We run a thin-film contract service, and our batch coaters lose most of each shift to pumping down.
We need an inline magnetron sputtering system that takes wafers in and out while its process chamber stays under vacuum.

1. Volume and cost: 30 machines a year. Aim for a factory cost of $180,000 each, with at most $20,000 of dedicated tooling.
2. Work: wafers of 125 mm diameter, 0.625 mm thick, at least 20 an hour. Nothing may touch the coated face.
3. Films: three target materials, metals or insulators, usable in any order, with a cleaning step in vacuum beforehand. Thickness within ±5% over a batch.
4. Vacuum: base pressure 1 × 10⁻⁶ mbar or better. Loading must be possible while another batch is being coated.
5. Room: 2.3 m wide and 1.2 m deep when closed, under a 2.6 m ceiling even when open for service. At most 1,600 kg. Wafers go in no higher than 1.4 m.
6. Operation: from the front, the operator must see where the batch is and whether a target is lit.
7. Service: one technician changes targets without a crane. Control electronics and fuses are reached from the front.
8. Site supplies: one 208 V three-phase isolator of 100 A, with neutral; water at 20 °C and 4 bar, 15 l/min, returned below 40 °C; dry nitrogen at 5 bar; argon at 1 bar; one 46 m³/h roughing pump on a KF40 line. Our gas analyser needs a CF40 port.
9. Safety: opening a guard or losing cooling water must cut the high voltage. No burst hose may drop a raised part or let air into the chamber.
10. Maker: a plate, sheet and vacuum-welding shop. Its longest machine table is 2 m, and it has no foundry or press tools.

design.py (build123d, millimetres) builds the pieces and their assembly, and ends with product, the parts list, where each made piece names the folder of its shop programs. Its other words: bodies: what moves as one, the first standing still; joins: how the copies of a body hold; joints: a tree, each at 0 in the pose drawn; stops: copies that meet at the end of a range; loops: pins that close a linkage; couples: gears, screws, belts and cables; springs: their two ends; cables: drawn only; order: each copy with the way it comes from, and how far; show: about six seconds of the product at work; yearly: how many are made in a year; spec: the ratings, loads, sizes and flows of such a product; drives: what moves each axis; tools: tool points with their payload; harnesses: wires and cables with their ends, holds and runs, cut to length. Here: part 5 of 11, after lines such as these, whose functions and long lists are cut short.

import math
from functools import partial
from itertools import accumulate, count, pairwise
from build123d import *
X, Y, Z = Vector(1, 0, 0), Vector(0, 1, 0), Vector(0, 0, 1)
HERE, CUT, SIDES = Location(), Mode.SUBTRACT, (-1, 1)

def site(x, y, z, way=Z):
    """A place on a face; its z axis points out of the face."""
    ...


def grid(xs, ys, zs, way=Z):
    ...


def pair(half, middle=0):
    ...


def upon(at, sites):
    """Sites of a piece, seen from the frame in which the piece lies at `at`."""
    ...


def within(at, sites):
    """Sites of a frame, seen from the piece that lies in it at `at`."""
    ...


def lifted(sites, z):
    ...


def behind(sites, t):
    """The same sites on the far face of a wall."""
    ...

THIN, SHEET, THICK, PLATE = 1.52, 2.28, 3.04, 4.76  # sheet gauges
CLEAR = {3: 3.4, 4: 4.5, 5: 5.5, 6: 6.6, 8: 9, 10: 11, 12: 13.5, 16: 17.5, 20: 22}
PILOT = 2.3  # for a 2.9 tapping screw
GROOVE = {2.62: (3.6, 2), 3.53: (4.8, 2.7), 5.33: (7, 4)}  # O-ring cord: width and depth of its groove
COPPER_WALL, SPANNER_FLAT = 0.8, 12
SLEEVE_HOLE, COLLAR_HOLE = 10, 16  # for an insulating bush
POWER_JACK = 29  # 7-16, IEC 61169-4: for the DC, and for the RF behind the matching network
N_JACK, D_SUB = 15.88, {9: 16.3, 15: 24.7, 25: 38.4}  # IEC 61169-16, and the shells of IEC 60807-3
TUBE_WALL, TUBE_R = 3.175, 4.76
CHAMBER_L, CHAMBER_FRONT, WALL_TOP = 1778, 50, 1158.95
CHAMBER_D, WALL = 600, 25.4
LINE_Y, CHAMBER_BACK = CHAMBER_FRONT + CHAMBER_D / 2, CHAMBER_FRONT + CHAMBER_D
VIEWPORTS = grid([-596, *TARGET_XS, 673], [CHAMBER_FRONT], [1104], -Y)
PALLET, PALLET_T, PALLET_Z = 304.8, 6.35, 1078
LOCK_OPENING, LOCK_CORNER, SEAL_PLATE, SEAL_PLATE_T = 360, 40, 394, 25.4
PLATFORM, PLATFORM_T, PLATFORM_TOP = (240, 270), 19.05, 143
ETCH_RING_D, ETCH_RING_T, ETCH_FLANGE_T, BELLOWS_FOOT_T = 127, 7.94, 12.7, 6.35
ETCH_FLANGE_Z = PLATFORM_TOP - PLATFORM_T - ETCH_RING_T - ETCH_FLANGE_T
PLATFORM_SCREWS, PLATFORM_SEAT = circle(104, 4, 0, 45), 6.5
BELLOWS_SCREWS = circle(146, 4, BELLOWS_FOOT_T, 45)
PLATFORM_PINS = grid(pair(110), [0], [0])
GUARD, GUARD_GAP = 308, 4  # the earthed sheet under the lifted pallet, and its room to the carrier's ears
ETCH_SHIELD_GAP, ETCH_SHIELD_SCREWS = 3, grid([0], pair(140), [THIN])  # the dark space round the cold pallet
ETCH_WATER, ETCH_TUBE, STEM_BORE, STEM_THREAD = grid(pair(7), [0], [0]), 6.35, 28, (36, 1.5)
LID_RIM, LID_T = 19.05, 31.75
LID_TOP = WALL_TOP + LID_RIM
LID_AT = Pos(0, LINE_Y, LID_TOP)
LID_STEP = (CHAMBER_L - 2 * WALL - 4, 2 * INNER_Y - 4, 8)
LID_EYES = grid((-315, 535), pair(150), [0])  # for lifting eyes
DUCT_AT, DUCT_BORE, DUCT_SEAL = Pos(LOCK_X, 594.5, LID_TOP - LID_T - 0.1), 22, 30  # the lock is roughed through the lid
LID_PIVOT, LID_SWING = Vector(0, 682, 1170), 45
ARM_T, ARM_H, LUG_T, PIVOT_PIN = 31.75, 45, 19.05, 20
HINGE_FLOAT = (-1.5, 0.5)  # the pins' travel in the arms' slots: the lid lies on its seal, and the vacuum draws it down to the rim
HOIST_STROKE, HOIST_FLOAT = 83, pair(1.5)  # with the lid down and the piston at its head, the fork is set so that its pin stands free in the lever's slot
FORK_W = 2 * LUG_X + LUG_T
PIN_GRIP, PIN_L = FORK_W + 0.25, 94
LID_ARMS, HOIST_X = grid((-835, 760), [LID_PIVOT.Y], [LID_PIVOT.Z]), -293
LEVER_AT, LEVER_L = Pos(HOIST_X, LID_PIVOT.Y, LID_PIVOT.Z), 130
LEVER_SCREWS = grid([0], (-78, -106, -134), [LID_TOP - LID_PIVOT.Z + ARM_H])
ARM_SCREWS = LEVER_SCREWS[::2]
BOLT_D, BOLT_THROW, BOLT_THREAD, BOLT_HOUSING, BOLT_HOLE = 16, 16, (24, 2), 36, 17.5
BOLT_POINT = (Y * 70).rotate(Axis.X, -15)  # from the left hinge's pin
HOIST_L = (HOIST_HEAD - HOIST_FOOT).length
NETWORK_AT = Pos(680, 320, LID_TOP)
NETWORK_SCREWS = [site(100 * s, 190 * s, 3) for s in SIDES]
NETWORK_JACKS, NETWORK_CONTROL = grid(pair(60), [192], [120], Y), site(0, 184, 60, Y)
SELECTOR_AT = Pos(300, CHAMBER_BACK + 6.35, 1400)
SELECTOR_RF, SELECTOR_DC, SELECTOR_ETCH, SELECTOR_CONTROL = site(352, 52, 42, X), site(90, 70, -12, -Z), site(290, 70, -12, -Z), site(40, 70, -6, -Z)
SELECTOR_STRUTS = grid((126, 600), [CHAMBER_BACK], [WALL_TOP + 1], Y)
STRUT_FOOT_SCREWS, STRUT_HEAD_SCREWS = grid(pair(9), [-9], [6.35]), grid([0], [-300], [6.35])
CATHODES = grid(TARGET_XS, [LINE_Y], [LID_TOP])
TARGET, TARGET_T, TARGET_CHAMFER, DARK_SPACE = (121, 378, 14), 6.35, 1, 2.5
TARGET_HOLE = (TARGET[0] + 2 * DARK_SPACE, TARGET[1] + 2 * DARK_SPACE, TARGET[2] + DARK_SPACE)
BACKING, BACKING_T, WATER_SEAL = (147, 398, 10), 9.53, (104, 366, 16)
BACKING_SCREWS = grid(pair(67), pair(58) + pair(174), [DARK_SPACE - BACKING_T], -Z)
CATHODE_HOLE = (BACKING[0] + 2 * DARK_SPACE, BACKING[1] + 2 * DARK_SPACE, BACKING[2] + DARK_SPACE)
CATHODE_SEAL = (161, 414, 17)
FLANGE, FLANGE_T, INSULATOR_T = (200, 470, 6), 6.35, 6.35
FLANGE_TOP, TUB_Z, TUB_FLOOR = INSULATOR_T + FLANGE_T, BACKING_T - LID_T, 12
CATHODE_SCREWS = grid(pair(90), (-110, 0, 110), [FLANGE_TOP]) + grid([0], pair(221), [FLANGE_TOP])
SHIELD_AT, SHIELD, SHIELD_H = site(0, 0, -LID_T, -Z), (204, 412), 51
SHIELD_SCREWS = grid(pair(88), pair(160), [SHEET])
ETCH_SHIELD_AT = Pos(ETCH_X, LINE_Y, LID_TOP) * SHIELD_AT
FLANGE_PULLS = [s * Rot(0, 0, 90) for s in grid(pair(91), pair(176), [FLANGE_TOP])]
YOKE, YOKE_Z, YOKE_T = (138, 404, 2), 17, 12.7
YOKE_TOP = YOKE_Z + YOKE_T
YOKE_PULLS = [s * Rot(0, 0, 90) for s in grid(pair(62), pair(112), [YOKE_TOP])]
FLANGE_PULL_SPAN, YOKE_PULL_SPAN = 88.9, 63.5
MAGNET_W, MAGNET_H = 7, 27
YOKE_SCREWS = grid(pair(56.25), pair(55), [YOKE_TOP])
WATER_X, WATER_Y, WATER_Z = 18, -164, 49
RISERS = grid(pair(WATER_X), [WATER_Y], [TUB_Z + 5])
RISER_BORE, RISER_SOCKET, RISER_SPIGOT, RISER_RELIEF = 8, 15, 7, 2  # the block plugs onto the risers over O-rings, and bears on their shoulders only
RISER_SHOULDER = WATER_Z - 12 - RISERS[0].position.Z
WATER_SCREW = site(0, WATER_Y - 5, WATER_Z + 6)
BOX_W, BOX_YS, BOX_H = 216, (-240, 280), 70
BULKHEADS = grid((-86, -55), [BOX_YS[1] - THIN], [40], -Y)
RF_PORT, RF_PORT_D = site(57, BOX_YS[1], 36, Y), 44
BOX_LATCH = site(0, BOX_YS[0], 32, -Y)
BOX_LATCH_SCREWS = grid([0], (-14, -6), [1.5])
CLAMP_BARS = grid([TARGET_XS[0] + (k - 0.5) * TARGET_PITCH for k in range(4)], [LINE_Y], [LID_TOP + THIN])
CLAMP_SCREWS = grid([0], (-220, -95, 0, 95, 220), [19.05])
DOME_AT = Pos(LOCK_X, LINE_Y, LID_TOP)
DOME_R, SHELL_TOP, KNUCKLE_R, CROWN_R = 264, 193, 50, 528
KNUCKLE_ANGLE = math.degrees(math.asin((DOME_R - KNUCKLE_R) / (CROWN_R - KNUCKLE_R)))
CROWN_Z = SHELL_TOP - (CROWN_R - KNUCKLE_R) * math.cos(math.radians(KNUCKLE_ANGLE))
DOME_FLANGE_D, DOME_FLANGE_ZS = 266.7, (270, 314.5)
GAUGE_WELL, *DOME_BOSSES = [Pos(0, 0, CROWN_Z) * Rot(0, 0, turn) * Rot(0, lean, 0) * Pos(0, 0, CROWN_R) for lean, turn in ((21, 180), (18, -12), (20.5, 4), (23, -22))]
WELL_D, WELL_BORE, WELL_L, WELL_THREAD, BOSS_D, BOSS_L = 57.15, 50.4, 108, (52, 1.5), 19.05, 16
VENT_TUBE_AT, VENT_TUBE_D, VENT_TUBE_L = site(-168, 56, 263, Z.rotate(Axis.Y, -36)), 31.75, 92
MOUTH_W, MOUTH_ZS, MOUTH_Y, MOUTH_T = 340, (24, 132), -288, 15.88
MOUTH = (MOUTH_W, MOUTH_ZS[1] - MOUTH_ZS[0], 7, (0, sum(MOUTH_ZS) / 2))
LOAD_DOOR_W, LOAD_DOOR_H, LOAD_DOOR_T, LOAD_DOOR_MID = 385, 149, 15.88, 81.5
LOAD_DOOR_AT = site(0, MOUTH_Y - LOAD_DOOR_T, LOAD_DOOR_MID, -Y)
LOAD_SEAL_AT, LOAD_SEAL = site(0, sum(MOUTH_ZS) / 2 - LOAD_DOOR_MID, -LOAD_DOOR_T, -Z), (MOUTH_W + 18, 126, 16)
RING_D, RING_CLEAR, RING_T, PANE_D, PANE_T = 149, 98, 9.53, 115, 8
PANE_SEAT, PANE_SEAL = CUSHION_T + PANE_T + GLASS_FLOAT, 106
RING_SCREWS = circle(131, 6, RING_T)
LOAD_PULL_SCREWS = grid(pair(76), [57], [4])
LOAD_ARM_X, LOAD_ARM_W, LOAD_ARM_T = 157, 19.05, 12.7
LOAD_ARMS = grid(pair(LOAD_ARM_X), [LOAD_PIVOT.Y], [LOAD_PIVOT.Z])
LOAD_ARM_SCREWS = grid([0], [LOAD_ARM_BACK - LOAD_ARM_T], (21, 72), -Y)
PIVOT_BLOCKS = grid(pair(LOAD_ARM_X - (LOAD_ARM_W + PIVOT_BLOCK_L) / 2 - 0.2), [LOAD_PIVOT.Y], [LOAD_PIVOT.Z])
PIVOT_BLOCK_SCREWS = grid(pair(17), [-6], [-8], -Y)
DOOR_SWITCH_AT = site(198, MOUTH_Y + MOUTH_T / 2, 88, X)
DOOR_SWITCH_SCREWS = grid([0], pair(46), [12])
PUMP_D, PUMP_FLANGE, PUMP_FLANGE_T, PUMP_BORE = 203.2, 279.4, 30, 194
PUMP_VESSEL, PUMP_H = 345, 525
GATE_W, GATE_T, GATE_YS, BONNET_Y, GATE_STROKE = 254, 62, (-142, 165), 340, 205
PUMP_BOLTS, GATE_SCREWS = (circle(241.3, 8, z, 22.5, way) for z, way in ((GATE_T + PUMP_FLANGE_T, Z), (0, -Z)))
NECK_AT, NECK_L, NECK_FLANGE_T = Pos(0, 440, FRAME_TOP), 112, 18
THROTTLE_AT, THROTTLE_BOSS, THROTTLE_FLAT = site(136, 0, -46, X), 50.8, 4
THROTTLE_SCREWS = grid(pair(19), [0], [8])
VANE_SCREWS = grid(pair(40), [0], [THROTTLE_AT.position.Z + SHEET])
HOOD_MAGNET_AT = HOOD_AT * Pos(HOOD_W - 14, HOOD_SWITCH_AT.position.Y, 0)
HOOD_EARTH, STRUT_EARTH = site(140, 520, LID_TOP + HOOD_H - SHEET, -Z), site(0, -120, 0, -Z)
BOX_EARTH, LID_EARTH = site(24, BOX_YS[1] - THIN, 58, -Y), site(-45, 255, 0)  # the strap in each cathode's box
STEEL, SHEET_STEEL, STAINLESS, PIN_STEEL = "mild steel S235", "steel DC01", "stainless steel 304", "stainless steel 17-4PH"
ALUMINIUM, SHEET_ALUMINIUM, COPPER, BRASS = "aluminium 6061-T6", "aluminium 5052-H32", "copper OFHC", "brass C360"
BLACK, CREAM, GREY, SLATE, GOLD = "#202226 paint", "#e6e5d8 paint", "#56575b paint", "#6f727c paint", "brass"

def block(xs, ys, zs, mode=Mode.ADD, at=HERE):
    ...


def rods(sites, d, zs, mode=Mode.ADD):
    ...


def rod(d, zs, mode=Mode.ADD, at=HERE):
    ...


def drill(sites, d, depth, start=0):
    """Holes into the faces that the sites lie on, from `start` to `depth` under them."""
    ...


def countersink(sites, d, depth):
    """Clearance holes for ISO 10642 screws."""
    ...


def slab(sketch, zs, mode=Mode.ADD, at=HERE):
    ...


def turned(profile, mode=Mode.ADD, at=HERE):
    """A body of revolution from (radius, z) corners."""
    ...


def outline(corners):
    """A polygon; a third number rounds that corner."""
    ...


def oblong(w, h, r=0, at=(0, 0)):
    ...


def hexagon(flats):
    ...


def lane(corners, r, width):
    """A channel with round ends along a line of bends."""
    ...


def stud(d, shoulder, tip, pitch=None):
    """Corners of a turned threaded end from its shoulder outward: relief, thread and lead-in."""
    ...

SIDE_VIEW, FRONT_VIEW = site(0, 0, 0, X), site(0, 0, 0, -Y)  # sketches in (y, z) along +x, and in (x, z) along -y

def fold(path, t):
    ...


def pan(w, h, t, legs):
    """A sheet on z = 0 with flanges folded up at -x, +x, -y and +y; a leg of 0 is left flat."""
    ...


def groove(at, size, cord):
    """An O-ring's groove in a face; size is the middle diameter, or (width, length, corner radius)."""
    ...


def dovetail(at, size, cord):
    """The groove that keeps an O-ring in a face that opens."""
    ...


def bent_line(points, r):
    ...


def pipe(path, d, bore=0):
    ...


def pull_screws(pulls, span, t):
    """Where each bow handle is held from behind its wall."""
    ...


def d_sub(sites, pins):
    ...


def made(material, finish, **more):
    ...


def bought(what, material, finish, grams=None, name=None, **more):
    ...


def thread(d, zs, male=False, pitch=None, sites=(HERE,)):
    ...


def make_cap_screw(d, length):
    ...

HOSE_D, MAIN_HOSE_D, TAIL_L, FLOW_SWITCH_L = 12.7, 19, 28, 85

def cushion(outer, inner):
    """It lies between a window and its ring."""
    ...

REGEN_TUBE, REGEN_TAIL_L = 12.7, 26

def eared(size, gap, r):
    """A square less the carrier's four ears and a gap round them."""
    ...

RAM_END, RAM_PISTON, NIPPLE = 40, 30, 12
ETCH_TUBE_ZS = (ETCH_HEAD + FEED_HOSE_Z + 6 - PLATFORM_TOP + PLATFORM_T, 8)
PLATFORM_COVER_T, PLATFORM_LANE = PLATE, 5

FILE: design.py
@made(COPPER, "copper")
def make_etch_platform():
    """Water runs out along one groove, round the plate and back along the other."""
    top, inlet = PLATFORM_T - PLATFORM_COVER_T, ETCH_WATER[1].position.X
    half = [(inlet, 0), (inlet, 100), (85, 100), (85, -100)]
    with BuildPart() as platform:
        slab(oblong(*PLATFORM, 8), (0, top))
        slab(lane(half + [(-x, y) for x, y in half[::-1]], 25, 10), (top - PLATFORM_LANE, top), CUT)
        rods(ETCH_WATER, 6.4, (0, top), CUT)
        rods(PLATFORM_PINS, CLEAR[5], (0, top), CUT)  # clear of the pins' tails
        rods(PLATFORM_SCREWS, SLEEVE_HOLE, (0, top), CUT)
        rods(PLATFORM_SCREWS, COLLAR_HOLE, (PLATFORM_SEAT, top), CUT)
    return platform.part


@made(COPPER, "nickel")
def make_platform_cover():
    with BuildPart() as cover:
        slab(oblong(*PLATFORM, 8), (-PLATFORM_COVER_T, 0))
        drill(PLATFORM_PINS, 4.98, PLATFORM_COVER_T)
        drill(PLATFORM_SCREWS, COLLAR_HOLE, PLATFORM_COVER_T)
    return cover.part


@made(COPPER, "copper")
def make_etch_water_tube():
    with BuildPart() as tube:
        rod(ETCH_TUBE, ETCH_TUBE_ZS)
        rod(ETCH_TUBE - 2 * COPPER_WALL, ETCH_TUBE_ZS, CUT)
    return tube.part


@made(STAINLESS, "stainless")
def make_etch_casing():
    """Earthed, a dark space away from the platform's edge."""
    with BuildPart() as casing:
        pan(*(size + 2 * (DARK_SPACE + THIN) for size in PLATFORM), THIN, [ETCH_RING_T + PLATFORM_T - DARK_SPACE] * 4)
        rod(ETCH_RING_D, (0, THIN), CUT)
    return casing.part


@made(STAINLESS, "stainless")
def make_etch_guard():
    """The casing's brim: earthed, a dark space under the pallet's overhang."""
    with BuildPart() as guard:
        slab(eared(GUARD, GUARD_GAP, 3), (-THIN, 0))
        slab(oblong(*(size + 2 * (DARK_SPACE + THIN) + 0.1 for size in PLATFORM), 1), (-THIN, 0), CUT)
    return guard.part


@made(STAINLESS, "stainless")
def make_etch_shield():
    """The pallet rises into this earthed box under the lid. It takes the RF current and what is etched off, screens the drive shaft, and is unscrewed to be stripped."""
    side = PALLET + 2 * (ETCH_SHIELD_GAP + THIN)
    with BuildPart() as shield:
        pan(side, side, THIN, [SHIELD_H] * 4)
        drill(ETCH_SHIELD_SCREWS, CLEAR[6], THIN)
        for s in SIDES:
            drill(grid(range(-120, 121, 10), [s * side / 2], [34], Y * s), 5, THIN)  # for the gas, and for the viewport's sight
    return shield.part


BELLOWS, BELLOWS_L = (65, 40), ETCH_FLANGE_Z - WALL - BELLOWS_FOOT_T  # the air inside would bow it, so its bore runs close on the stem


@made("stainless steel 316L", "stainless")
def make_etch_bellows():
    with BuildPart() as bellows:
        rod(BELLOWS[0], (0, BELLOWS_L))
        rod(BELLOWS[1], (0, BELLOWS_L), CUT)
    return bellows.part


@made(STAINLESS, "stainless")
def make_bellows_foot():
    with BuildPart() as foot:
        turned([(22, 0), (82, 0), (82, BELLOWS_FOOT_T), (22, BELLOWS_FOOT_T)])
        groove(site(0, 0, 0, -Z), 106, 3.53)
        drill(BELLOWS_SCREWS, CLEAR[6], BELLOWS_FOOT_T)
    return foot.part


# ---------------------------------------------------------------- pumps, gates and throttle
PUMP_SEAL = 203


@made(STAINLESS, "stainless")
def make_pump_neck():
    with BuildPart() as neck:
        rod(PUMP_D, (-NECK_L, 0))
        rod(PUMP_D - 2 * TUBE_WALL, (-NECK_L, 0), CUT)
        drill([THROTTLE_AT], THROTTLE_BOSS, 50)
    return neck.part


@made(STAINLESS, "stainless")
def make_neck_flange():
    with BuildPart() as flange:
        rod(PUMP_FLANGE, (0, NECK_FLANGE_T))
        rod(PUMP_BORE, (0, NECK_FLANGE_T), CUT)
        groove(site(0, 0, 0, -Z), PUMP_SEAL, 3.53)
        drill(GATE_SCREWS, CLEAR[10], NECK_FLANGE_T)
    return flange.part


@made(STAINLESS, "stainless")
def make_throttle_boss():
    with BuildPart() as boss:
        rod(THROTTLE_BOSS, (-39, 0))
        drill([HERE], 12, 39)
        drill([HERE], 16.2, 11.8, 8.2)  # for the shaft's O-ring
        drill(THROTTLE_SCREWS, 5, 22)
    return boss.part


@made(PIN_STEEL, "stainless")
def make_throttle_shaft():
    """The vane's seat is thinner than the O-ring's bore and passes it untouched; a cone then opens the ring."""
    r = 6 - 0.025
    with BuildPart() as shaft:
        turned([(0, -196), (4.5, -196), (5, -194.5), (5, -38), (r, -34), (r, 0), (4.5, 0), (4.5, 1.15), (r, 1.15), (r, 14.5), (r - 0.5, 15), (0, 15)])
        block(pair(6), (0, 6), (-196, -40), CUT)  # seat of the vane
        block(pair(6), (THROTTLE_FLAT, 6), (2, 15), CUT)  # flat for the actuator
        drill(within(THROTTLE_AT, VANE_SCREWS), 4, 12)
    return shaft.part


@bought("DIN6799 9", "spring steel", "stainless")
def make_throttle_clip():
    with BuildPart() as clip:
        rod(18.5, (0, 1.1))
        rod(9, (0, 1.1), CUT)
        block(pair(3.8), (0, 10), (0, 1.1), CUT)
    return clip.part


@made(STAINLESS, "stainless")
def make_throttle_vane():
    with BuildPart() as vane:
        rod(PUMP_BORE - 4, (0, SHEET))
        rods(VANE_SCREWS, CLEAR[4], pair(60), CUT)
    return vane.part


THROTTLE_DRIVE = "pneumatic vane actuator, 90 degrees, 5 N m"
THROTTLE_PORTS = grid([0], [-32], (44, 66), -Y)


@bought(THROTTLE_DRIVE, "aluminium", "aluminium")
def make_throttle_actuator():
    with BuildPart() as case:
        slab(oblong(50, 64, 5), (0, 8))
        slab(oblong(28, 64, 5), (8, 30))
        rod(64, (30, 80))
        rod(20.06, (0, 40), CUT)
        drill(THROTTLE_SCREWS, CLEAR[5], 8)
        drill(THROTTLE_SCREWS, 9.5, 0, -72)
    return case.part


@bought(THROTTLE_DRIVE, "steel", "steel")
def make_throttle_rotor():
    with BuildPart() as rotor:
        rod(20, (2, 40))
        rod(12, (2, 15), CUT)
        block(pair(6), (THROTTLE_FLAT, 6.5), (2, 15))
    return rotor.part


GATE = "gate valve with air cylinder, 6-inch ASA, bore 194, tapped M20 toward the pump and M10 toward the chamber"
GATE_PORTS = grid((97, 127), [314], [GATE_T + 51], Y)


@bought(GATE, STAINLESS, "stainless", 21400, threads=thread(20, (-PUMP_FLANGE_T, -PUMP_FLANGE_T - 17), sites=PUMP_BOLTS) + thread(10, (0, -18), sites=GATE_SCREWS))
def make_gate_body():
    front, joint = GATE_YS
    with BuildPart() as body:
        slab(oblong(GATE_W, GATE_T, 5, (0, GATE_T / 2)), (-joint, -front), at=FRONT_VIEW)
        slab(oblong(GATE_W + 12, GATE_T + 12, 4, (0, GATE_T / 2)), (-joint - 16, -joint), at=FRONT_VIEW)  # bonnet flange
        slab(oblong(GATE_W - 14, GATE_T - 10, 5, (0, GATE_T / 2)), (-BONNET_Y, -joint), at=FRONT_VIEW)
        block(pair(105.1), (-105, 105 + GATE_STROKE), pair(11, GATE_T / 2), CUT)
        rod(PUMP_BORE, (0, GATE_T), CUT)
        groove(Pos(0, 0, GATE_T), PUMP_SEAL, 3.53)
        drill(PUMP_BOLTS, 20, PUMP_FLANGE_T + 17)
        drill(GATE_SCREWS, 10, 18)
        gate_actuator()
    return body.part


def gate_actuator():
    top = GATE_T - 5
    slab(oblong(130, 84, 5, (20, 285)), (top, top + 96))  # crank case
    turned([(0, 0), (29, 0), (29, 52), (33, 52), (33, 66, 5), (10, 66), (10, 80), (5, 80), (5, 96), (0, 96)], at=site(85, 285, top + 56, X))  # air cylinder
    rods(grid([85], pair(24, 285), pair(24, top + 56), X), 6, (0, 62))


@bought(GATE, STAINLESS, "stainless", 4500)
def make_gate_plate():
    with BuildPart() as gate:
        rod(210, pair(10.95, GATE_T / 2))
    return gate.part


CRYOPUMP = "cryopump, 6-inch ASA, 1500 l/s"
HELIUM_PORTS, HEAD_SOCKET = grid([85], pair(22), [PUMP_VESSEL + 75], X), site(68, 0, PUMP_VESSEL + 140, X)
COUPLING_TOP, HEAD_CABLE_D = 50, 11
REGEN_VALVE = Pos(45, 62, PUMP_VESSEL)
DIODE_SOCKET = site(PUMP_D / 2 + 11, 0, 150, X)  # of the cold stage's thermometer
REGEN_OUTLET, REGEN_PILOT = upon(REGEN_VALVE, [site(40, 0, 22, X), site(26, 0, 66, X)])
PUMP_AT = Pos(0, 0, GATE_T) * Rot(0, 0, 90)

@bought(CRYOPUMP, STAINLESS, "chrome", 21000)
def make_cryopump_vessel():
    r, bore = PUMP_D / 2, PUMP_BORE / 2
    with BuildPart() as vessel:
        turned([(bore, 0), (PUMP_FLANGE / 2, 0), (PUMP_FLANGE / 2, PUMP_FLANGE_T, 1.5), (r, PUMP_FLANGE_T), (r, PUMP_VESSEL, 12), (0, PUMP_VESSEL), (0, PUMP_VESSEL - 5), (r - 2, PUMP_VESSEL - 5, 9), (r - 2, PUMP_FLANGE_T), (bore, PUMP_FLANGE_T)])
        drill(lifted(PUMP_BOLTS, -GATE_T), CLEAR[20], PUMP_FLANGE_T)
        rod(22, (0, 45), at=Pos(-20, 72, PUMP_VESSEL))  # relief valve
        turned([(0, 0), (10, 0), (10, 8), (14, 8), (14, 40), (16, 40), (16, 80, 2), (0, 80)], at=REGEN_VALVE)  # its own roughing valve, air to open
        rod(REGEN_TUBE, (-30, 0), at=REGEN_OUTLET)
        rod(10, (-12, 0), at=REGEN_PILOT)
        rod(8, (-12, 0), at=DIODE_SOCKET)
        cold_head()
        cold_array()
    return vessel.part


def cold_head():
    turned([(0, PUMP_VESSEL), (32, PUMP_VESSEL), (32, PUMP_VESSEL + 50), (58, PUMP_VESSEL + 50), (58, PUMP_VESSEL + 105), (50, PUMP_VESSEL + 105), (50, PUMP_H, 8), (0, PUMP_H)])
    rods(HELIUM_PORTS + [HEAD_SOCKET], 26, (-45, 0))


@bought("self-sealing helium bulkhead coupling, size 8, M20", STAINLESS, "stainless", threads=thread(20, (0, -14), True, 1.5))
def make_helium_coupling():
    with BuildPart() as coupling:
        rod(20, (-34, COUPLING_TOP))
        for zs in ((0, 8), (22, COUPLING_TOP - 6)):
            slab(hexagon(27), zs)
    return coupling.part


@bought("cable gland M20 for a cable of 11", "PA6", "grey plastic", threads=thread(20, (0, -9), True, 1.5))
def make_cable_gland():
    with BuildPart() as gland:
        turned([(0, -9), (10, -9), (10, 26, 4), (0, 26)])
        for zs in ((0, 5), (11, 20)):
            slab(hexagon(24), zs)
        rod(HEAD_CABLE_D, (-9, 26), CUT)
    return gland.part


def cold_array():
    """Cold finger, radiation shield, inlet louvres and the second stage's plates."""
    top = PUMP_VESSEL - 5
    turned([(0, top), (22, top), (22, 280), (91, 280), (91, 14), (90, 14), (90, 278), (12, 278), (12, 90), (0, 90)])
    for z in (90, 125, 160, 195):
        turned([(0, z), (45, z), (66, z + 21), (65, z + 22), (44.5, z + 1.5), (0, z + 1.5)])
    for r in (24, 44, 64, 84):
        turned([(r, 32), (r - 16, 16), (r - 17, 17), (r - 1, 33)])
    block(pair(90.5), pair(1.5), (20, 28))


# ---------------------------------------------------------------- lid, its hinges and hoist
@made(STAINLESS, "stainless")
def make_lid():
    dome, *cathodes = within(LID_AT, [DOME_AT, *CATHODES])
    with BuildPart() as lid:
        block(pair(CHAMBER_L / 2), pair(CHAMBER_D / 2), (-LID_RIM, 0))
        slab(oblong(*LID_STEP), (-LID_T, -LID_RIM))
        rods(within(LID_AT, [DUCT_AT]), DUCT_BORE, (0, 2 * LID_T), CUT)
        drill(LID_EYES, 16, 24)
        slab(oblong(LOCK_OPENING, LOCK_OPENING, LOCK_CORNER), (-LID_T, 0), CUT, dome)
        for at in cathodes:
            slab(oblong(*CATHODE_HOLE), (-LID_T, 0), CUT, at)
            groove(at, CATHODE_SEAL, 3.53)
        for places, screws, d, depth in (
            (CATHODES, CATHODE_SCREWS, 6, FLANGE_TOP + 14),
            (CATHODES, upon(SHIELD_AT, SHIELD_SCREWS), 6, 20),
            ([ETCH_SHIELD_AT], ETCH_SHIELD_SCREWS, 6, 20),
            (CATHODES, [LID_EARTH], 4, 11),
            (CLAMP_BARS, CLAMP_SCREWS, 10, 39),
            (upon(DOME_AT, PIVOT_BLOCKS), PIVOT_BLOCK_SCREWS, 4, 28),
            (LID_ARMS, ARM_SCREWS, 12, ARM_H + 24),
            ([LEVER_AT], LEVER_SCREWS, 12, ARM_H + 24),
            ([NETWORK_AT], NETWORK_SCREWS, 6, 20),
            (SELECTOR_STRUTS, STRUT_FOOT_SCREWS, 6, 19),
            ([HOOD_MAGNET_AT], [HERE], 6, 11),
        ):
            drill(within(LID_AT, [at * s for at in places for s in screws]), d, depth)
    return lid.part


@made(STAINLESS, "stainless")
def make_lid_lug():
    wall = CHAMBER_BACK - LID_PIVOT.Y
    with BuildPart() as lug:
        slab(outline([(wall, -100), (wall + 14, -100), (24, -30, 20), (24, 24, 22), (wall + 6, 24, 22), (wall + 6, -16), (wall, -22)]), pair(LUG_T / 2), at=SIDE_VIEW)
        rod(PIVOT_PIN, pair(LUG_T / 2), CUT, SIDE_VIEW)
    return lug.part


@made(STAINLESS, "stainless", threads=thread(BOLT_THREAD[0], pair(LUG_T / 2), pitch=BOLT_THREAD[1], sites=[site(*BOLT_POINT, X)]))
def make_plunger_lug():
    wall, (_, y, z) = CHAMBER_BACK - LID_PIVOT.Y, BOLT_POINT
    with BuildPart() as lug:
        slab(outline([(wall, -100), (wall + 24, -100), (y + 26, z - 20, 20), (y + 26, 24, 30), (wall + 6, 24, 22), (wall + 6, -16), (wall, -22)]), pair(LUG_T / 2), at=SIDE_VIEW)
        rod(PIVOT_PIN, pair(LUG_T / 2), CUT, SIDE_VIEW)
        rod(BOLT_THREAD[0], pair(LUG_T / 2), CUT, site(*BOLT_POINT, X))
    return lug.part


PLUNGER = f"sprung indexing plunger with rest position, M24 x 2, hardened pin {BOLT_D}, stroke {BOLT_THROW}"


@bought(PLUNGER, STAINLESS, "stainless", threads=thread(BOLT_THREAD[0], (0, -18), True, BOLT_THREAD[1]))
def make_plunger_body():
    with BuildPart() as body:
        rod(BOLT_THREAD[0], (-18, 0))
        slab(hexagon(27), (0, SPANNER_FLAT))
        rod(22, (0, BOLT_HOUSING))
        rod(BOLT_D + 0.05, (-18, BOLT_HOUSING), CUT)
    return body.part


@bought(PLUNGER, "stainless steel 420", "#c0281e plastic")
def make_plunger_pin():
    """It rides on the left arm and drops into its hole as the lid comes fully up: it then bears the lid, 8.8 kN, whatever the oil does."""
    tip, knob = -LUG_T - 0.2, BOLT_HOUSING + BOLT_THROW
    with BuildPart() as pin:
        turned([(0, tip), (BOLT_D / 2, tip, 1), (BOLT_D / 2, knob), (11, knob), (11, knob + 12), (20, knob + 16, 2), (20, knob + 26, 6), (0, knob + 26)])
    return pin.part


@made(PIN_STEEL, "stainless", threads=thread(16, (PIN_GRIP + 4, PIN_L), True))
def make_pivot_pin():
    r, end = PIVOT_PIN / 2 - 0.025, PIN_L
    with BuildPart() as pin:
        turned([(0, -5), (14, -5), (14, 0), (r, 0), (r, PIN_GRIP - 0.5), (r - 0.5, PIN_GRIP), *stud(16, PIN_GRIP, end), (0, end)])
        for s in SIDES:
            block((12 * s, 14 * s), pair(14), (-5, 0), CUT)  # spanner flats
    return pin.part


@bought("ISO7040 M16", STAINLESS, "stainless")
def make_pivot_nut():
    with BuildPart() as nut:
        slab(hexagon(24), (0, 14.8))
        turned([(0, 14.8), (11.3, 14.8), (9.6, 19.6), (0, 19.6)])
        rod(16, (0, 19.6), CUT)
    return nut.part


def pin_slot(y, travel):
    with BuildSketch() as sketch, Locations((y, sum(travel) / 2)):
        SlotCenterToCenter(travel[1] - travel[0], PIVOT_PIN + 0.05, rotation=90)
    return sketch.sketch


def lid_arm(tail, screws):
    seat = LID_TOP - LID_PIVOT.Z
    slab(outline([(-150, seat), (-24, seat, 7.5), (-24, -24, 18), *tail, (-150, seat + ARM_H, 5)]), pair(ARM_T / 2), at=SIDE_VIEW)
    slab(pin_slot(0, HINGE_FLOAT), pair(ARM_T), CUT, SIDE_VIEW)
    drill(screws, CLEAR[12], ARM_H)


@made(STEEL, "zinc steel")
def make_lid_arm():
    with BuildPart() as arm:
        lid_arm([(84, -34, 20), (84, LID_TOP - LID_PIVOT.Z + ARM_H, 18)], ARM_SCREWS)
        rod(BOLT_HOLE, pair(ARM_T / 2), CUT, site(*BOLT_POINT.rotate(Axis.X, LID_SWING), X))
    return arm.part


@made("structural steel S355", "zinc steel")
def make_hoist_lever():
    with BuildPart() as lever:
        lid_arm([(LEVER_L + 24, -24, 23), (LEVER_L + 24, 20, 23), (0, LID_TOP - LID_PIVOT.Z + ARM_H, 60)], LEVER_SCREWS)
        slab(pin_slot(LEVER_L, HOIST_FLOAT), pair(ARM_T), CUT, SIDE_VIEW)  # the shut lid settles on its seal, free of the hoist
    return lever.part


HOIST = f"hydraulic cylinder 63/35 x {HOIST_STROKE}, single-acting, to pull, cap end on a breather, eye and adjustable fork for 20 mm pins, 180 bar, with a pilot check valve and a lowering flow regulator 0.2 l/min welded on its rod port"
HOIST_PORTS, HOIST_FLOOR = grid([78], [0], (275, 235), X), 132  # the valve's oil and its pilot
HOIST_BREATHER = site(36.5, 0, 120, X)


@bought(HOIST, "steel", "black paint")
def make_hoist_cylinder():
    """No oil reaches the cap end, so it can't push. The second hose only opens the valve, while the button is held; the lid then sinks by its weight, 10 mm/s at its edge."""
    head = HOIST_FLOOR + RAM_PISTON + HOIST_STROKE
    lift, pilot = (at.position.Z for at in HOIST_PORTS)
    with BuildPart() as barrel:
        slab(outline([(-22, -22, 21), (22, -22, 21), (22, 100), (-22, 100)]), pair(ARM_T / 2), at=SIDE_VIEW)
        turned([(0, 100), (36.5, 100, 4), (36.5, 300, 2), (17.53, 300), (17.53, head), (31.5, head), (31.5, HOIST_FLOOR), (0, HOIST_FLOOR)])
        block((32, 66), pair(17), (pilot - 20, lift + 20))  # valve
        slab(hexagon(22), (20, 42), at=Pos(52, 0, lift))  # its cartridge
        rods(HOIST_PORTS, 22, (-15, 0))
        slab(hexagon(17), (-2, 10), at=HOIST_BREATHER)
        rod(5, (-22, 10), CUT, HOIST_BREATHER)
        rod(6, (HOIST_BREATHER.position.Z - 4, HOIST_FLOOR), CUT, Pos(16, 0, 0))
        rod(PIVOT_PIN, pair(ARM_T), CUT, SIDE_VIEW)
    return barrel.part


@bought(HOIST, "steel", "chrome")
def make_hoist_piston():
    low = HOIST_FLOOR + HOIST_STROKE
    with BuildPart() as piston:
        rod(62.94, (low, low + RAM_PISTON))  # it bottoms when the lid is up
        rod(35, (low, HOIST_L - 58))
        slab(hexagon(41), (HOIST_L - 70, HOIST_L - 58))  # the fork's lock nut
        slab(outline([(-22, HOIST_L - 58), (22, HOIST_L - 58), (22, HOIST_L + 22, 21), (-22, HOIST_L + 22, 21)]), pair(FORK_W / 2), at=SIDE_VIEW)
        block(pair(ARM_T / 2 + 0.25), pair(22), (HOIST_L - 46, HOIST_L + 22), CUT)
        rod(PIVOT_PIN, pair(FORK_W / 2), CUT, site(0, 0, HOIST_L, X))
    return piston.part


@bought("automatic RF matching network 13.56 MHz, 1.5 kW, load and tune capacitors", "aluminium and electronics", "aluminium", 8500)
def make_matching_network():
    with BuildPart() as network:
        slab(oblong(240, 404, 4), (0, 3))
        slab(oblong(240, 356, 4), (3, 175))
        for at, d in zip(NETWORK_JACKS, (N_JACK, POWER_JACK)):
            rod(d, (-14, 0), at=at)
        d_sub([NETWORK_CONTROL], 15)
        drill(NETWORK_SCREWS, CLEAR[6], 3)
    return network.part


@made(STEEL, "zinc steel")
def make_selector_strut():
    with BuildPart() as strut:
        block(pair(19.05), (-315, 0), (0, 6.35))
        drill(STRUT_FOOT_SCREWS + STRUT_HEAD_SCREWS, CLEAR[6], 6.35)
        drill([STRUT_EARTH], 6, 6.35)
    return strut.part


CONDUIT_END = Vector(90, 85, SELECTOR_AT.position.Z - LID_TOP - RF_PORT.position.Z)
CONDUITS = [Pos((at * RF_PORT).position) for at in CATHODES]
SELECTOR_SCREWS = behind([at * s for at in SELECTOR_STRUTS for s in STRUT_HEAD_SCREWS], 6.35)


@bought("target selector, four vacuum relays, RF and DC, 10 kW", "aluminium and electronics", "aluminium", 6000, threads=thread(6, (-6.35, -18), sites=within(SELECTOR_AT, SELECTOR_SCREWS)))
def make_target_selector():
    with BuildPart() as selector:
        slab(oblong(104, 84, 4, (52, 42)), pair(340), at=SIDE_VIEW)
        rods(within(SELECTOR_AT, [at * Pos(CONDUIT_END) for at in CONDUITS]), RF_PORT_D, (0, 12), CUT)
        rods([SELECTOR_RF, SELECTOR_DC, SELECTOR_ETCH], POWER_JACK, (-12, 0))
        d_sub([SELECTOR_CONTROL], 9)
        drill(within(SELECTOR_AT, SELECTOR_SCREWS), 6, 18)
    return selector.part


CONDUIT_NUT_T, TERMINAL_OUT = 4, 16
STRAP_D, STRAP_GRIP = 7.938, 14


@bought("corrugated RF conduit 50, one end M44 and one push-in, with an inner conductor that ends in a compression nut for 7.94 tube", STAINLESS, "stainless", 450, threads=thread(RF_PORT_D, (0, THIN + CONDUIT_NUT_T), True, 1, [FRONT_VIEW]))
def make_conduit():
    (x, y, z), nose = CONDUIT_END, -THIN - CONDUIT_NUT_T
    path = bent_line([(0, nose, 0), (0, y, 0), (x, y, x), (x, y, z + 12)], 60)
    with BuildPart() as conduit:
        pipe(path, RF_PORT_D)
        rods([site(*(path @ (k / 28)), path % (k / 28)) for k in range(2, 27)] + [site(0, 2, 0, Y)], 50, pair(2))
        rod(RF_PORT_D - 6, (nose, 3), CUT, site(0, 0, 0, Y))
        rod(12, (-3, TERMINAL_OUT), at=FRONT_VIEW)  # inner conductor
        slab(hexagon(16), (4, TERMINAL_OUT - 1), at=FRONT_VIEW)
        rod(STRAP_D, (TERMINAL_OUT - STRAP_GRIP, TERMINAL_OUT), CUT, FRONT_VIEW)
    return conduit.part


@bought("ring nut M44 x 1", "brass", "nickel", threads=thread(RF_PORT_D, (0, CONDUIT_NUT_T), pitch=1))
def make_conduit_nut():
    with BuildPart() as nut:
        turned([(RF_PORT_D / 2, 0), (25.5, 0), (25.5, CONDUIT_NUT_T, 1), (RF_PORT_D / 2, CONDUIT_NUT_T)])
    return nut.part


# ---------------------------------------------------------------- cathode
MAGNET_POCKET, TUB_NECK = (105, 381, 10), (120, 396, 13.5)
# The risers stand between the two loops. The race track turns at 164, 37 past the wafers' edges. The film is estimated to be even to 4% either way; to be tested with all gas let in at the rear wall.
MAGNET_X, MAGNET_Y, POLE_GAP = 46.5, 183, 34.5
LANE_DEPTH = 4


@made(STAINLESS, "stainless")
def make_dark_space_shield():
    """It covers the backing plate's rim and screws; its skirt ends 11 over the wafers and keeps the film off the chains' upper runs, the viewports and the next target."""
    sight = LID_TOP - LID_T - VIEWPORTS[0].position.Z
    with BuildPart() as shield:
        pan(*SHIELD, SHEET, [SHIELD_H] * 4)
        slab(oblong(*TARGET_HOLE), (0, SHEET), CUT)
        drill(SHIELD_SCREWS, CLEAR[6], SHEET)
        drill([site(0, SHIELD[1] / 2, sight, Y)], 10, SHEET)  # the viewport sees the glow through this
    return shield.part


@made("PTFE", "white plastic")
def make_cathode_insulator():
    with BuildPart() as insulator:
        slab(oblong(*FLANGE), (0, INSULATOR_T))
        slab(oblong(*CATHODE_HOLE), (0, INSULATOR_T), CUT)
        groove(Pos(0, 0, INSULATOR_T), CATHODE_SEAL, 3.53)
        drill(CATHODE_SCREWS, SLEEVE_HOLE, FLANGE_TOP)
    return insulator.part


@made(COPPER, "copper")
def make_cathode_body():
    """A tub for the magnets. Under its floor water runs along one side and back along the other."""
    water = [(10, WATER_Y - 10, 7), (44, WATER_Y - 10, 7), (44, 172, 25), (-44, 172, 25), (-44, WATER_Y - 10, 7), (-10, WATER_Y - 10, 7), (-10, 140, 8), (10, 140, 8)]
    with BuildPart() as body:
        slab(oblong(*BACKING), (TUB_Z, INSULATOR_T))
        slab(oblong(*TUB_NECK), (INSULATOR_T, YOKE_Z))
        slab(oblong(*MAGNET_POCKET), (TUB_Z + TUB_FLOOR, YOKE_Z), CUT)
        slab(outline(water), (TUB_Z, TUB_Z + LANE_DEPTH), CUT)
        groove(site(0, 0, TUB_Z, -Z), WATER_SEAL, 3.53)
        drill(upon(Pos(0, 0, TUB_Z), BACKING_SCREWS), 5, 24)
        rods(RISERS, 12.8, (-3, TUB_FLOOR), CUT)
        drill(YOKE_SCREWS, 4, YOKE_T + 14)
    return body.part


@made(COPPER, "copper")
def make_cathode_flange():
    wide, long, corner = TUB_NECK
    with BuildPart() as flange:
        slab(oblong(*FLANGE), (INSULATOR_T, FLANGE_TOP))
        slab(oblong(wide + 0.1, long + 0.1, corner + 0.05), (INSULATOR_T, FLANGE_TOP), CUT)
        drill(CATHODE_SCREWS, SLEEVE_HOLE, FLANGE_T)
        drill(grid(pair(90), pair(55), [FLANGE_TOP]), 5, FLANGE_T)  # for jacking screws
        drill(pull_screws(FLANGE_PULLS, FLANGE_PULL_SPAN, FLANGE_T), 8.1, FLANGE_T)
    return flange.part


@made(COPPER, "copper")
def make_backing_plate():
    """Half hard, with the target bonded on its pad: the two are unscrewed from below, with the lid up and the water drained."""
    with BuildPart() as plate:
        slab(oblong(*BACKING), (DARK_SPACE - BACKING_T, 0))
        slab(oblong(*TARGET), (-BACKING_T, 0))
        countersink(BACKING_SCREWS, 5, BACKING_T)
    return plate.part


@made(COPPER, "copper")
def make_target():
    with BuildPart() as target:
        slab(oblong(*TARGET), (-TARGET_T, 0))
        chamfer(target.faces().sort_by(Axis.Z)[0].edges(), TARGET_CHAMFER)
    return target.part


@bought("ceramic shoulder washer for M6, sleeve 12", "ceramic Al2O3", "white plastic")
def make_insulating_bush():
    """Its sleeve runs on 5.5 into the PTFE, which gives 7.5 of creepage."""
    with BuildPart() as bush:
        turned([(3.1, -12), (4.95, -12), (4.95, 0), (7.9, 0), (7.9, 4), (3.1, 4)])
    return bush.part


def magnet_loop(inset):
    """Blocks laid end to end, drawn as one."""
    for grown, mode in ((MAGNET_W / 2, Mode.ADD), (-MAGNET_W / 2, CUT)):
        block(pair(MAGNET_X - inset + grown), pair(MAGNET_Y - inset + grown), (-MAGNET_H, 0), mode)


@bought(f"set of NdFeB block magnets {MAGNET_W} x {MAGNET_H}, north toward the target", "NdFeB", "nickel")
def make_outer_magnets():
    with BuildPart() as loop:
        magnet_loop(0)
    return loop.part


@bought(f"set of NdFeB block magnets {MAGNET_W} x {MAGNET_H}, south toward the target", "NdFeB", "nickel")
def make_inner_magnets():
    with BuildPart() as loop:
        magnet_loop(POLE_GAP)
    return loop.part


@made(STEEL, GOLD)
def make_magnet_yoke():
    """Plated, as it leads the current from the strap's lug to the cathode's body."""
    with BuildPart() as yoke:
        slab(oblong(*YOKE), (YOKE_Z, YOKE_TOP))
        rods(RISERS, 25, (0, 60), CUT)
        drill([site(0, -130, YOKE_TOP)], 22, YOKE_T)
        slab(oblong(34, 22, 10, (0, 130)), (YOKE_Z, YOKE_TOP), CUT)
        spare = grid(pair(38), pair(178), [YOKE_TOP]) + grid(pair(46), pair(154) + pair(104) + pair(34), [YOKE_TOP]) + grid(pair(24), pair(104) + pair(32), [YOKE_TOP])
        drill(spare + [STRAP_SCREW], 5, YOKE_T + 4)
        drill([WATER_SCREW], 6, 45)
        drill(YOKE_SCREWS, CLEAR[4], YOKE_T)
        drill(pull_screws(YOKE_PULLS, YOKE_PULL_SPAN, YOKE_T), 7.1, YOKE_T)
    return yoke.part


@made(BRASS, "brass")
def make_water_riser():
    top, r, (width, depth) = RISER_SHOULDER + RISER_SPIGOT, RISER_SOCKET / 2 - 0.04, GROOVE[2.62]
    (low, high), root = pair(width / 2, top - RISER_SPIGOT / 2), RISER_SOCKET / 2 - depth
    spigot = [(r, RISER_SHOULDER), (r, low), (root, low), (root, high), (r, high), (r, top - 0.5), (r - 0.5, top)]
    with BuildPart() as riser:
        turned([(RISER_BORE / 2, 0), (6.35, 0), (6.35, TUB_FLOOR - 5), (9.5, TUB_FLOOR - 5), (9.5, RISER_SHOULDER), *spigot, (RISER_BORE / 2, top)])
    return riser.part


@made(BRASS, "brass")
def make_water_block():
    with BuildPart() as piece:
        block(pair(28), pair(15.5), pair(12))
        for ports, socket, depth in ((grid(pair(WATER_X), [0], [-12], -Z), (RISER_SOCKET, RISER_SPIGOT + RISER_RELIEF), 17), (grid(pair(WATER_X), [15.5], [0], Y), (12.8, 5), 20.5)):
            drill(ports, *socket)
            drill(ports, 9, depth)
        drill([site(0, -5, 12)], 15, 6)
        drill([site(0, -5, 12)], CLEAR[6], 24)
        drill(grid(pair(7), [10], [12]), 4, 5)
    return piece.part


WATER_TUBES = grid(pair(WATER_X), [WATER_Y + 15.5], [WATER_Z], Y)
WATER_TUBE_L, HOSE_IN = 72, 10


@bought("solder-end compression connector for 12.7 hose, with nut", "brass C360", "brass")
def make_hose_connector():
    with BuildPart() as connector:
        turned([(0, -5), (6.35, -5), (6.35, 26), (9, 26), (9, WATER_TUBE_L), (0, WATER_TUBE_L)])
        slab(hexagon(19), (36, 46))
        slab(hexagon(20.6), (54, WATER_TUBE_L - 2))
        rod(9, (-5, WATER_TUBE_L), CUT)
        drill([Pos(0, 0, WATER_TUBE_L)], HOSE_D, HOSE_IN)
    return connector.part


def bulkhead(d, hose):
    slab(hexagon(d + 3), (0, 16))
    rod(d, (-12, 0))
    rod(round(0.6 * hose, 1), (-12, 16), CUT)
    drill([Pos(0, 0, 16)], hose, HOSE_IN)


@bought("bulkhead compression union for 12.7 hose, M16", "brass", "nickel", threads=thread(16, (0, -12), True, 1))
def make_water_bulkhead():
    with BuildPart() as union:
        bulkhead(16, HOSE_D)
    return union.part


def hose(start, through, end, d):
    """From a fitting that points to +y to a bulkhead in the rear wall."""
    start, end = Vector(start), end.position - Y * 16
    pipe(bent_line([start - Y * HOSE_IN, start + Y * 25, *map(Vector, through), end - Y * 18, end + Y * HOSE_IN], 80), d, d - 3.2)


HOSE_Y, RED_HOSE = WATER_Y + 15.5 + WATER_TUBE_L, "#a8563c plastic"


@bought("water hose 12.7 x 9.5, 370 long", "rubber EPDM", RED_HOSE)
def make_feed_hose():
    with BuildPart() as piece:
        hose((-WATER_X, HOSE_Y, WATER_Z), [(-66, 40, 62), (-80, 200, 58)], BULKHEADS[0], HOSE_D)
    return piece.part


@bought("water hose 12.7 x 9.5, 375 long", "rubber EPDM", RED_HOSE)
def make_return_hose():
    with BuildPart() as piece:
        hose((WATER_X, HOSE_Y, WATER_Z), [(-32, 68, 63), (-52, 180, 49)], BULKHEADS[1], HOSE_D)
    return piece.part


STRAP_SCREW = site(0, -20, YOKE_TOP + 2)
STRAP_Z = RF_PORT.position.Z


@bought("tubular solder lug for 8 conductor, M5", "copper", "tinned")
def make_strap_lug():
    at = site(0, 0, STRAP_Z - YOKE_TOP, X)
    with BuildPart() as lug:
        slab(oblong(30, 12, 5, (8, 0)), (0, 2))
        rod(11, (10, 26), at=at)
        rod(STRAP_D + 0.1, (13, 26), CUT, at)
        rod(CLEAR[5], (0, 2), CUT)
    return lug.part


STRAP_WAY = [Vector(x, y) for x, y in ((13, STRAP_SCREW.position.Y), (79, STRAP_SCREW.position.Y), (79, 190), (RF_PORT.position.X, 240), (RF_PORT.position.X, BOX_YS[1] - TERMINAL_OUT + STRAP_GRIP))]
STRAP_BEND = 22


@made("copper", "brass")
def make_power_strap():
    with BuildPart() as strap:
        pipe(bent_line(STRAP_WAY, STRAP_BEND), STRAP_D, STRAP_D - 2 * COPPER_WALL)
    return strap.part


def box_half(s):
    """One side of a cathode's box, up to the seams in its ends, with the foot that a clamp bar holds."""
    side, (front, back), foot = s * BOX_W / 2, BOX_YS, 225
    slab(fold([(30 + 0.02 * s, front), (side, front), (side, back), (10 + 0.02 * s, back)][::s], THIN), (0, BOX_H))
    block(pair(THIN, side), pair(foot + 2), (0, 4), CUT)
    slab(fold([(side - s * THIN, 10), (side - s * THIN, 0), (side + s * 13, 0)][::s], THIN), pair(foot), at=FRONT_VIEW)
    rods(grid([0], (-160, -90, -20, 90), [42], X), 6, pair(BOX_W / 2), CUT)


@made(SHEET_ALUMINIUM, "aluminium")
def make_cathode_box():
    with BuildPart() as box:
        box_half(-1)
        drill(BULKHEADS, 16.2, THIN)
        drill(upon(BOX_LATCH, BOX_LATCH_SCREWS), PILOT, 5)
    return box.part


@made(SHEET_ALUMINIUM, "aluminium")
def make_box_side():
    with BuildPart() as box:
        box_half(1)
        drill([RF_PORT], RF_PORT_D + 0.4, THIN)
        drill([BOX_EARTH], PILOT, THIN)
        drill([site(x, BOX_YS[1], z, Y) for x, z in ((31, 7), (85, 57))], 5, THIN)
    return box.part


COVER_SIZE = (BOX_W + 2 * THIN + 0.6, BOX_YS[1] - BOX_YS[0] + 2 * THIN + 0.6)


@made(SHEET_ALUMINIUM, "#b9b594 paint")
def make_box_cover():
    with BuildPart() as cover:
        pan(*COVER_SIZE, THIN, [10] * 4)
    return cover.part


BOX_CATCH = "toggle latch 45 x 16, stainless"
COVER_TOP = BOX_H + THIN + 0.62  # the rim bears in the cover's bends

@bought(BOX_CATCH, STAINLESS, "stainless")
def make_catch_base():
    with BuildPart() as base:
        block(pair(8), (-19, 6), (0, 1.5))
        for xs in ((-8, -6.5), (6.5, 8)):
            block(xs, (-2, 6), (1.5, 10))
        rod(3, pair(8), at=site(0, 2, 7, X))
        drill(BOX_LATCH_SCREWS, 3.2, 1.5)
    return base.part


@bought(BOX_CATCH, STAINLESS, "chrome")
def make_catch_lever():
    hook = COVER_TOP - BOX_LATCH.position.Z
    with BuildPart() as lever:
        slab(outline([(-1, 4, 2.9), (hook, 4), (hook, -5), (hook + 1.5, -5), (hook + 1.5, 6, 2), (12, 10), (-1, 10, 2.9)]), pair(6.4), at=SIDE_VIEW)
        rod(3.1, pair(8), CUT, site(0, 2, 7, X))
    return lever.part


@made(STAINLESS, "stainless")
def make_clamp_bar():
    with BuildPart() as bar:
        slab(outline([(-6, -242), (6, -242), (12.7, -235), (12.7, 235), (6, 242), (-6, 242), (-12.7, 235), (-12.7, -235)]), (0, 19.05))
        drill(CLAMP_SCREWS, CLEAR[10], 19.05)
        drill([site(0, 158, 19.05)], 6, 19.05)
    return bar.part


# ---------------------------------------------------------------- load lock
MOUTH_BACK = -math.sqrt(DOME_R**2 - (MOUTH_W / 2) ** 2)


@made(STAINLESS, "chrome")
def make_dome_shell():
    with BuildPart() as shell:
        rod(2 * DOME_R, (0, SHELL_TOP))
        rod(2 * (DOME_R - PLATE), (0, SHELL_TOP), CUT)
        slab(oblong(*MOUTH), (0, DOME_R), CUT, FRONT_VIEW)
    return shell.part


@made(STAINLESS, "chrome")
def make_dome_head():
    """A torispherical head."""
    knuckle = (DOME_R - KNUCKLE_R, SHELL_TOP)
    with BuildPart() as head:
        with BuildSketch(Plane.YZ):
            with BuildLine():
                rims = [CenterArc(knuckle, KNUCKLE_R - t, 0, 90 - KNUCKLE_ANGLE) for t in (0, PLATE)]
                crowns = [CenterArc((0, CROWN_Z), CROWN_R - t, 90 - KNUCKLE_ANGLE, KNUCKLE_ANGLE - 10) for t in (0, PLATE)]
                Line(rims[0] @ 0, rims[1] @ 0)
                Line(crowns[0] @ 1, crowns[1] @ 1)
            make_face()
        revolve(axis=Axis.Z)
        rod(DOME_FLANGE_D, (SHELL_TOP, DOME_FLANGE_ZS[1]), CUT)
        drill([GAUGE_WELL], WELL_D, 10, -2)
        drill(DOME_BOSSES, BOSS_D, 10, -2)
        drill([VENT_TUBE_AT], VENT_TUBE_D, 15, -20)
    return head.part


@made(STAINLESS, "chrome")
def make_dome_flange():
    high = DOME_FLANGE_ZS[1] - DOME_FLANGE_ZS[0]
    with BuildPart() as flange:
        rod(DOME_FLANGE_D, (-high, 0))
        drill([HERE], PUMP_BORE, high)
        groove(HERE, PUMP_SEAL, 3.53)
        rods(GATE_SCREWS, CLEAR[10], (0, high), CUT)
    return flange.part


@bought("sealing screw M10 x 60, hexagon socket, A2, with an FKM O-ring under its flanged head", STAINLESS, "stainless", threads=thread(10, (-28, -60), True))
def make_sealing_screw():
    """It draws the gate down from inside the dome; its hole lies outside the flange's seal. Its own ring is not drawn."""
    with BuildPart() as screw:
        add(make_cap_screw(10, 60))
        rod(21, (0, 3))
    return screw.part


@made(STAINLESS, "chrome")
def make_snout_plate():
    with BuildPart() as plate:
        block(pair(MOUTH_W / 2), (MOUTH_Y + MOUTH_T, MOUTH_BACK), (0, PLATE))
        rod(2 * DOME_R, (0, PLATE), CUT)
    return plate.part


@made(STAINLESS, "chrome")
def make_snout_side():
    with BuildPart() as side:
        block(pair(PLATE / 2), (MOUTH_Y + MOUTH_T, MOUTH_BACK), (MOUTH_ZS[0] - PLATE, MOUTH_ZS[1] + PLATE))
    return side.part


MOUTH_AT = Pos(0, MOUTH_Y, 0)


@made(STAINLESS, "stainless")
def make_mouth_flange():
    with BuildPart() as flange:
        block(pair(DOOR_SWITCH_AT.position.X), (0, MOUTH_T), (4, 159))
        slab(oblong(*MOUTH), (-MOUTH_T, 0), CUT, FRONT_VIEW)
        drill(within(MOUTH_AT, upon(DOOR_SWITCH_AT, DOOR_SWITCH_SCREWS)), 4, 28)
    return flange.part


@made(STAINLESS, "chrome", threads=thread(WELL_THREAD[0], (WELL_L, WELL_L - 10), pitch=WELL_THREAD[1]))
def make_gauge_well():
    with BuildPart() as well:
        rod(WELL_D, (-6, WELL_L))
        rod(WELL_BORE, (-6, WELL_L), CUT)
        drill([Pos(0, 0, WELL_L)], WELL_THREAD[0], 11)
    return well.part


@bought("nude ion gauge on a screwed cap M52, with seal", STAINLESS, "chrome", 260, threads=thread(52, (0, -8), True, 1.5))
def make_lock_ion_gauge():
    with BuildPart() as gauge:
        turned([(0, -70), (11, -70), (11, -8), (26, -8), (26, 0), (WELL_D / 2, 0), (WELL_D / 2, 7, 2), (6, 7), (6, 24, 2), (0, 24)])
    return gauge.part


@made(STAINLESS, "chrome")
def make_dome_boss():
    with BuildPart() as boss:
        turned([(5, -6), (BOSS_D / 2, -6), (BOSS_D / 2, BOSS_L), (5, BOSS_L)])
    return boss.part


@made(STAINLESS, "chrome")
def make_vent_tube():
    """It slows the nitrogen that vents the lock."""
    with BuildPart() as tube:
        turned([(12.5, -8), (VENT_TUBE_D / 2, -8), (VENT_TUBE_D / 2, VENT_TUBE_L), (5, VENT_TUBE_L), (5, VENT_TUBE_L - 12), (12.5, VENT_TUBE_L - 12)])
    return tube.part


@bought("thermocouple vacuum gauge tube, M10, with seal", "steel", "chrome", 40, threads=thread(10, (0, -9), True))
def make_rough_gauge():
    with BuildPart() as gauge:
        turned([(0, -9), (5, -9), (5, 22), (9, 22), (9, 44, 2), (0, 44)])
        slab(hexagon(16), (0, 8))
    return gauge.part


VENT_INLET = site(0, 20, 13, Y)


@bought("poppet check valve, opens at 2 bar, M10 with seal, push-in elbow for 6 hose", "brass", "nickel", threads=thread(10, (0, -8), True))
def make_vent_fitting():
    with BuildPart() as fitting:
        slab(hexagon(14), (0, 6))
        rod(10, (-8, 0))
        rod(12, (6, 19))
        rod(10, (-20, 0), at=VENT_INLET)
        rod(4, (-8, 15), CUT)
        drill([VENT_INLET], 3.6, 20)
    return fitting.part


@made(ALUMINIUM, "black anodised")
def make_load_door():
    with BuildPart() as door:
        slab(oblong(LOAD_DOOR_W, LOAD_DOOR_H, 2), (-LOAD_DOOR_T, 0))
        drill([HERE], RING_CLEAR, LOAD_DOOR_T)
        drill([HERE], PANE_D + 1, PANE_SEAT)
        groove(Pos(0, 0, -PANE_SEAT), PANE_SEAL, 3.53)
        dovetail(LOAD_SEAL_AT, LOAD_SEAL, 3.53)
        drill(RING_SCREWS, 4, RING_T + 10)
        drill(LOAD_PULL_SCREWS, 4, 15)
        drill(within(LOAD_DOOR_AT, [at * s for at in LOAD_ARMS for s in LOAD_ARM_SCREWS]), 5, LOAD_ARM_T + 11)
    return door.part


@made("borosilicate glass 3.3", "clear")
def make_door_pane():
    with BuildPart() as pane:
        rod(PANE_D, (-PANE_T, 0))
    return pane.part


@made("PTFE", "white plastic")
def make_pane_cushion():
    with BuildPart() as washer:
        cushion(PANE_D, RING_CLEAR + 2)
    return washer.part
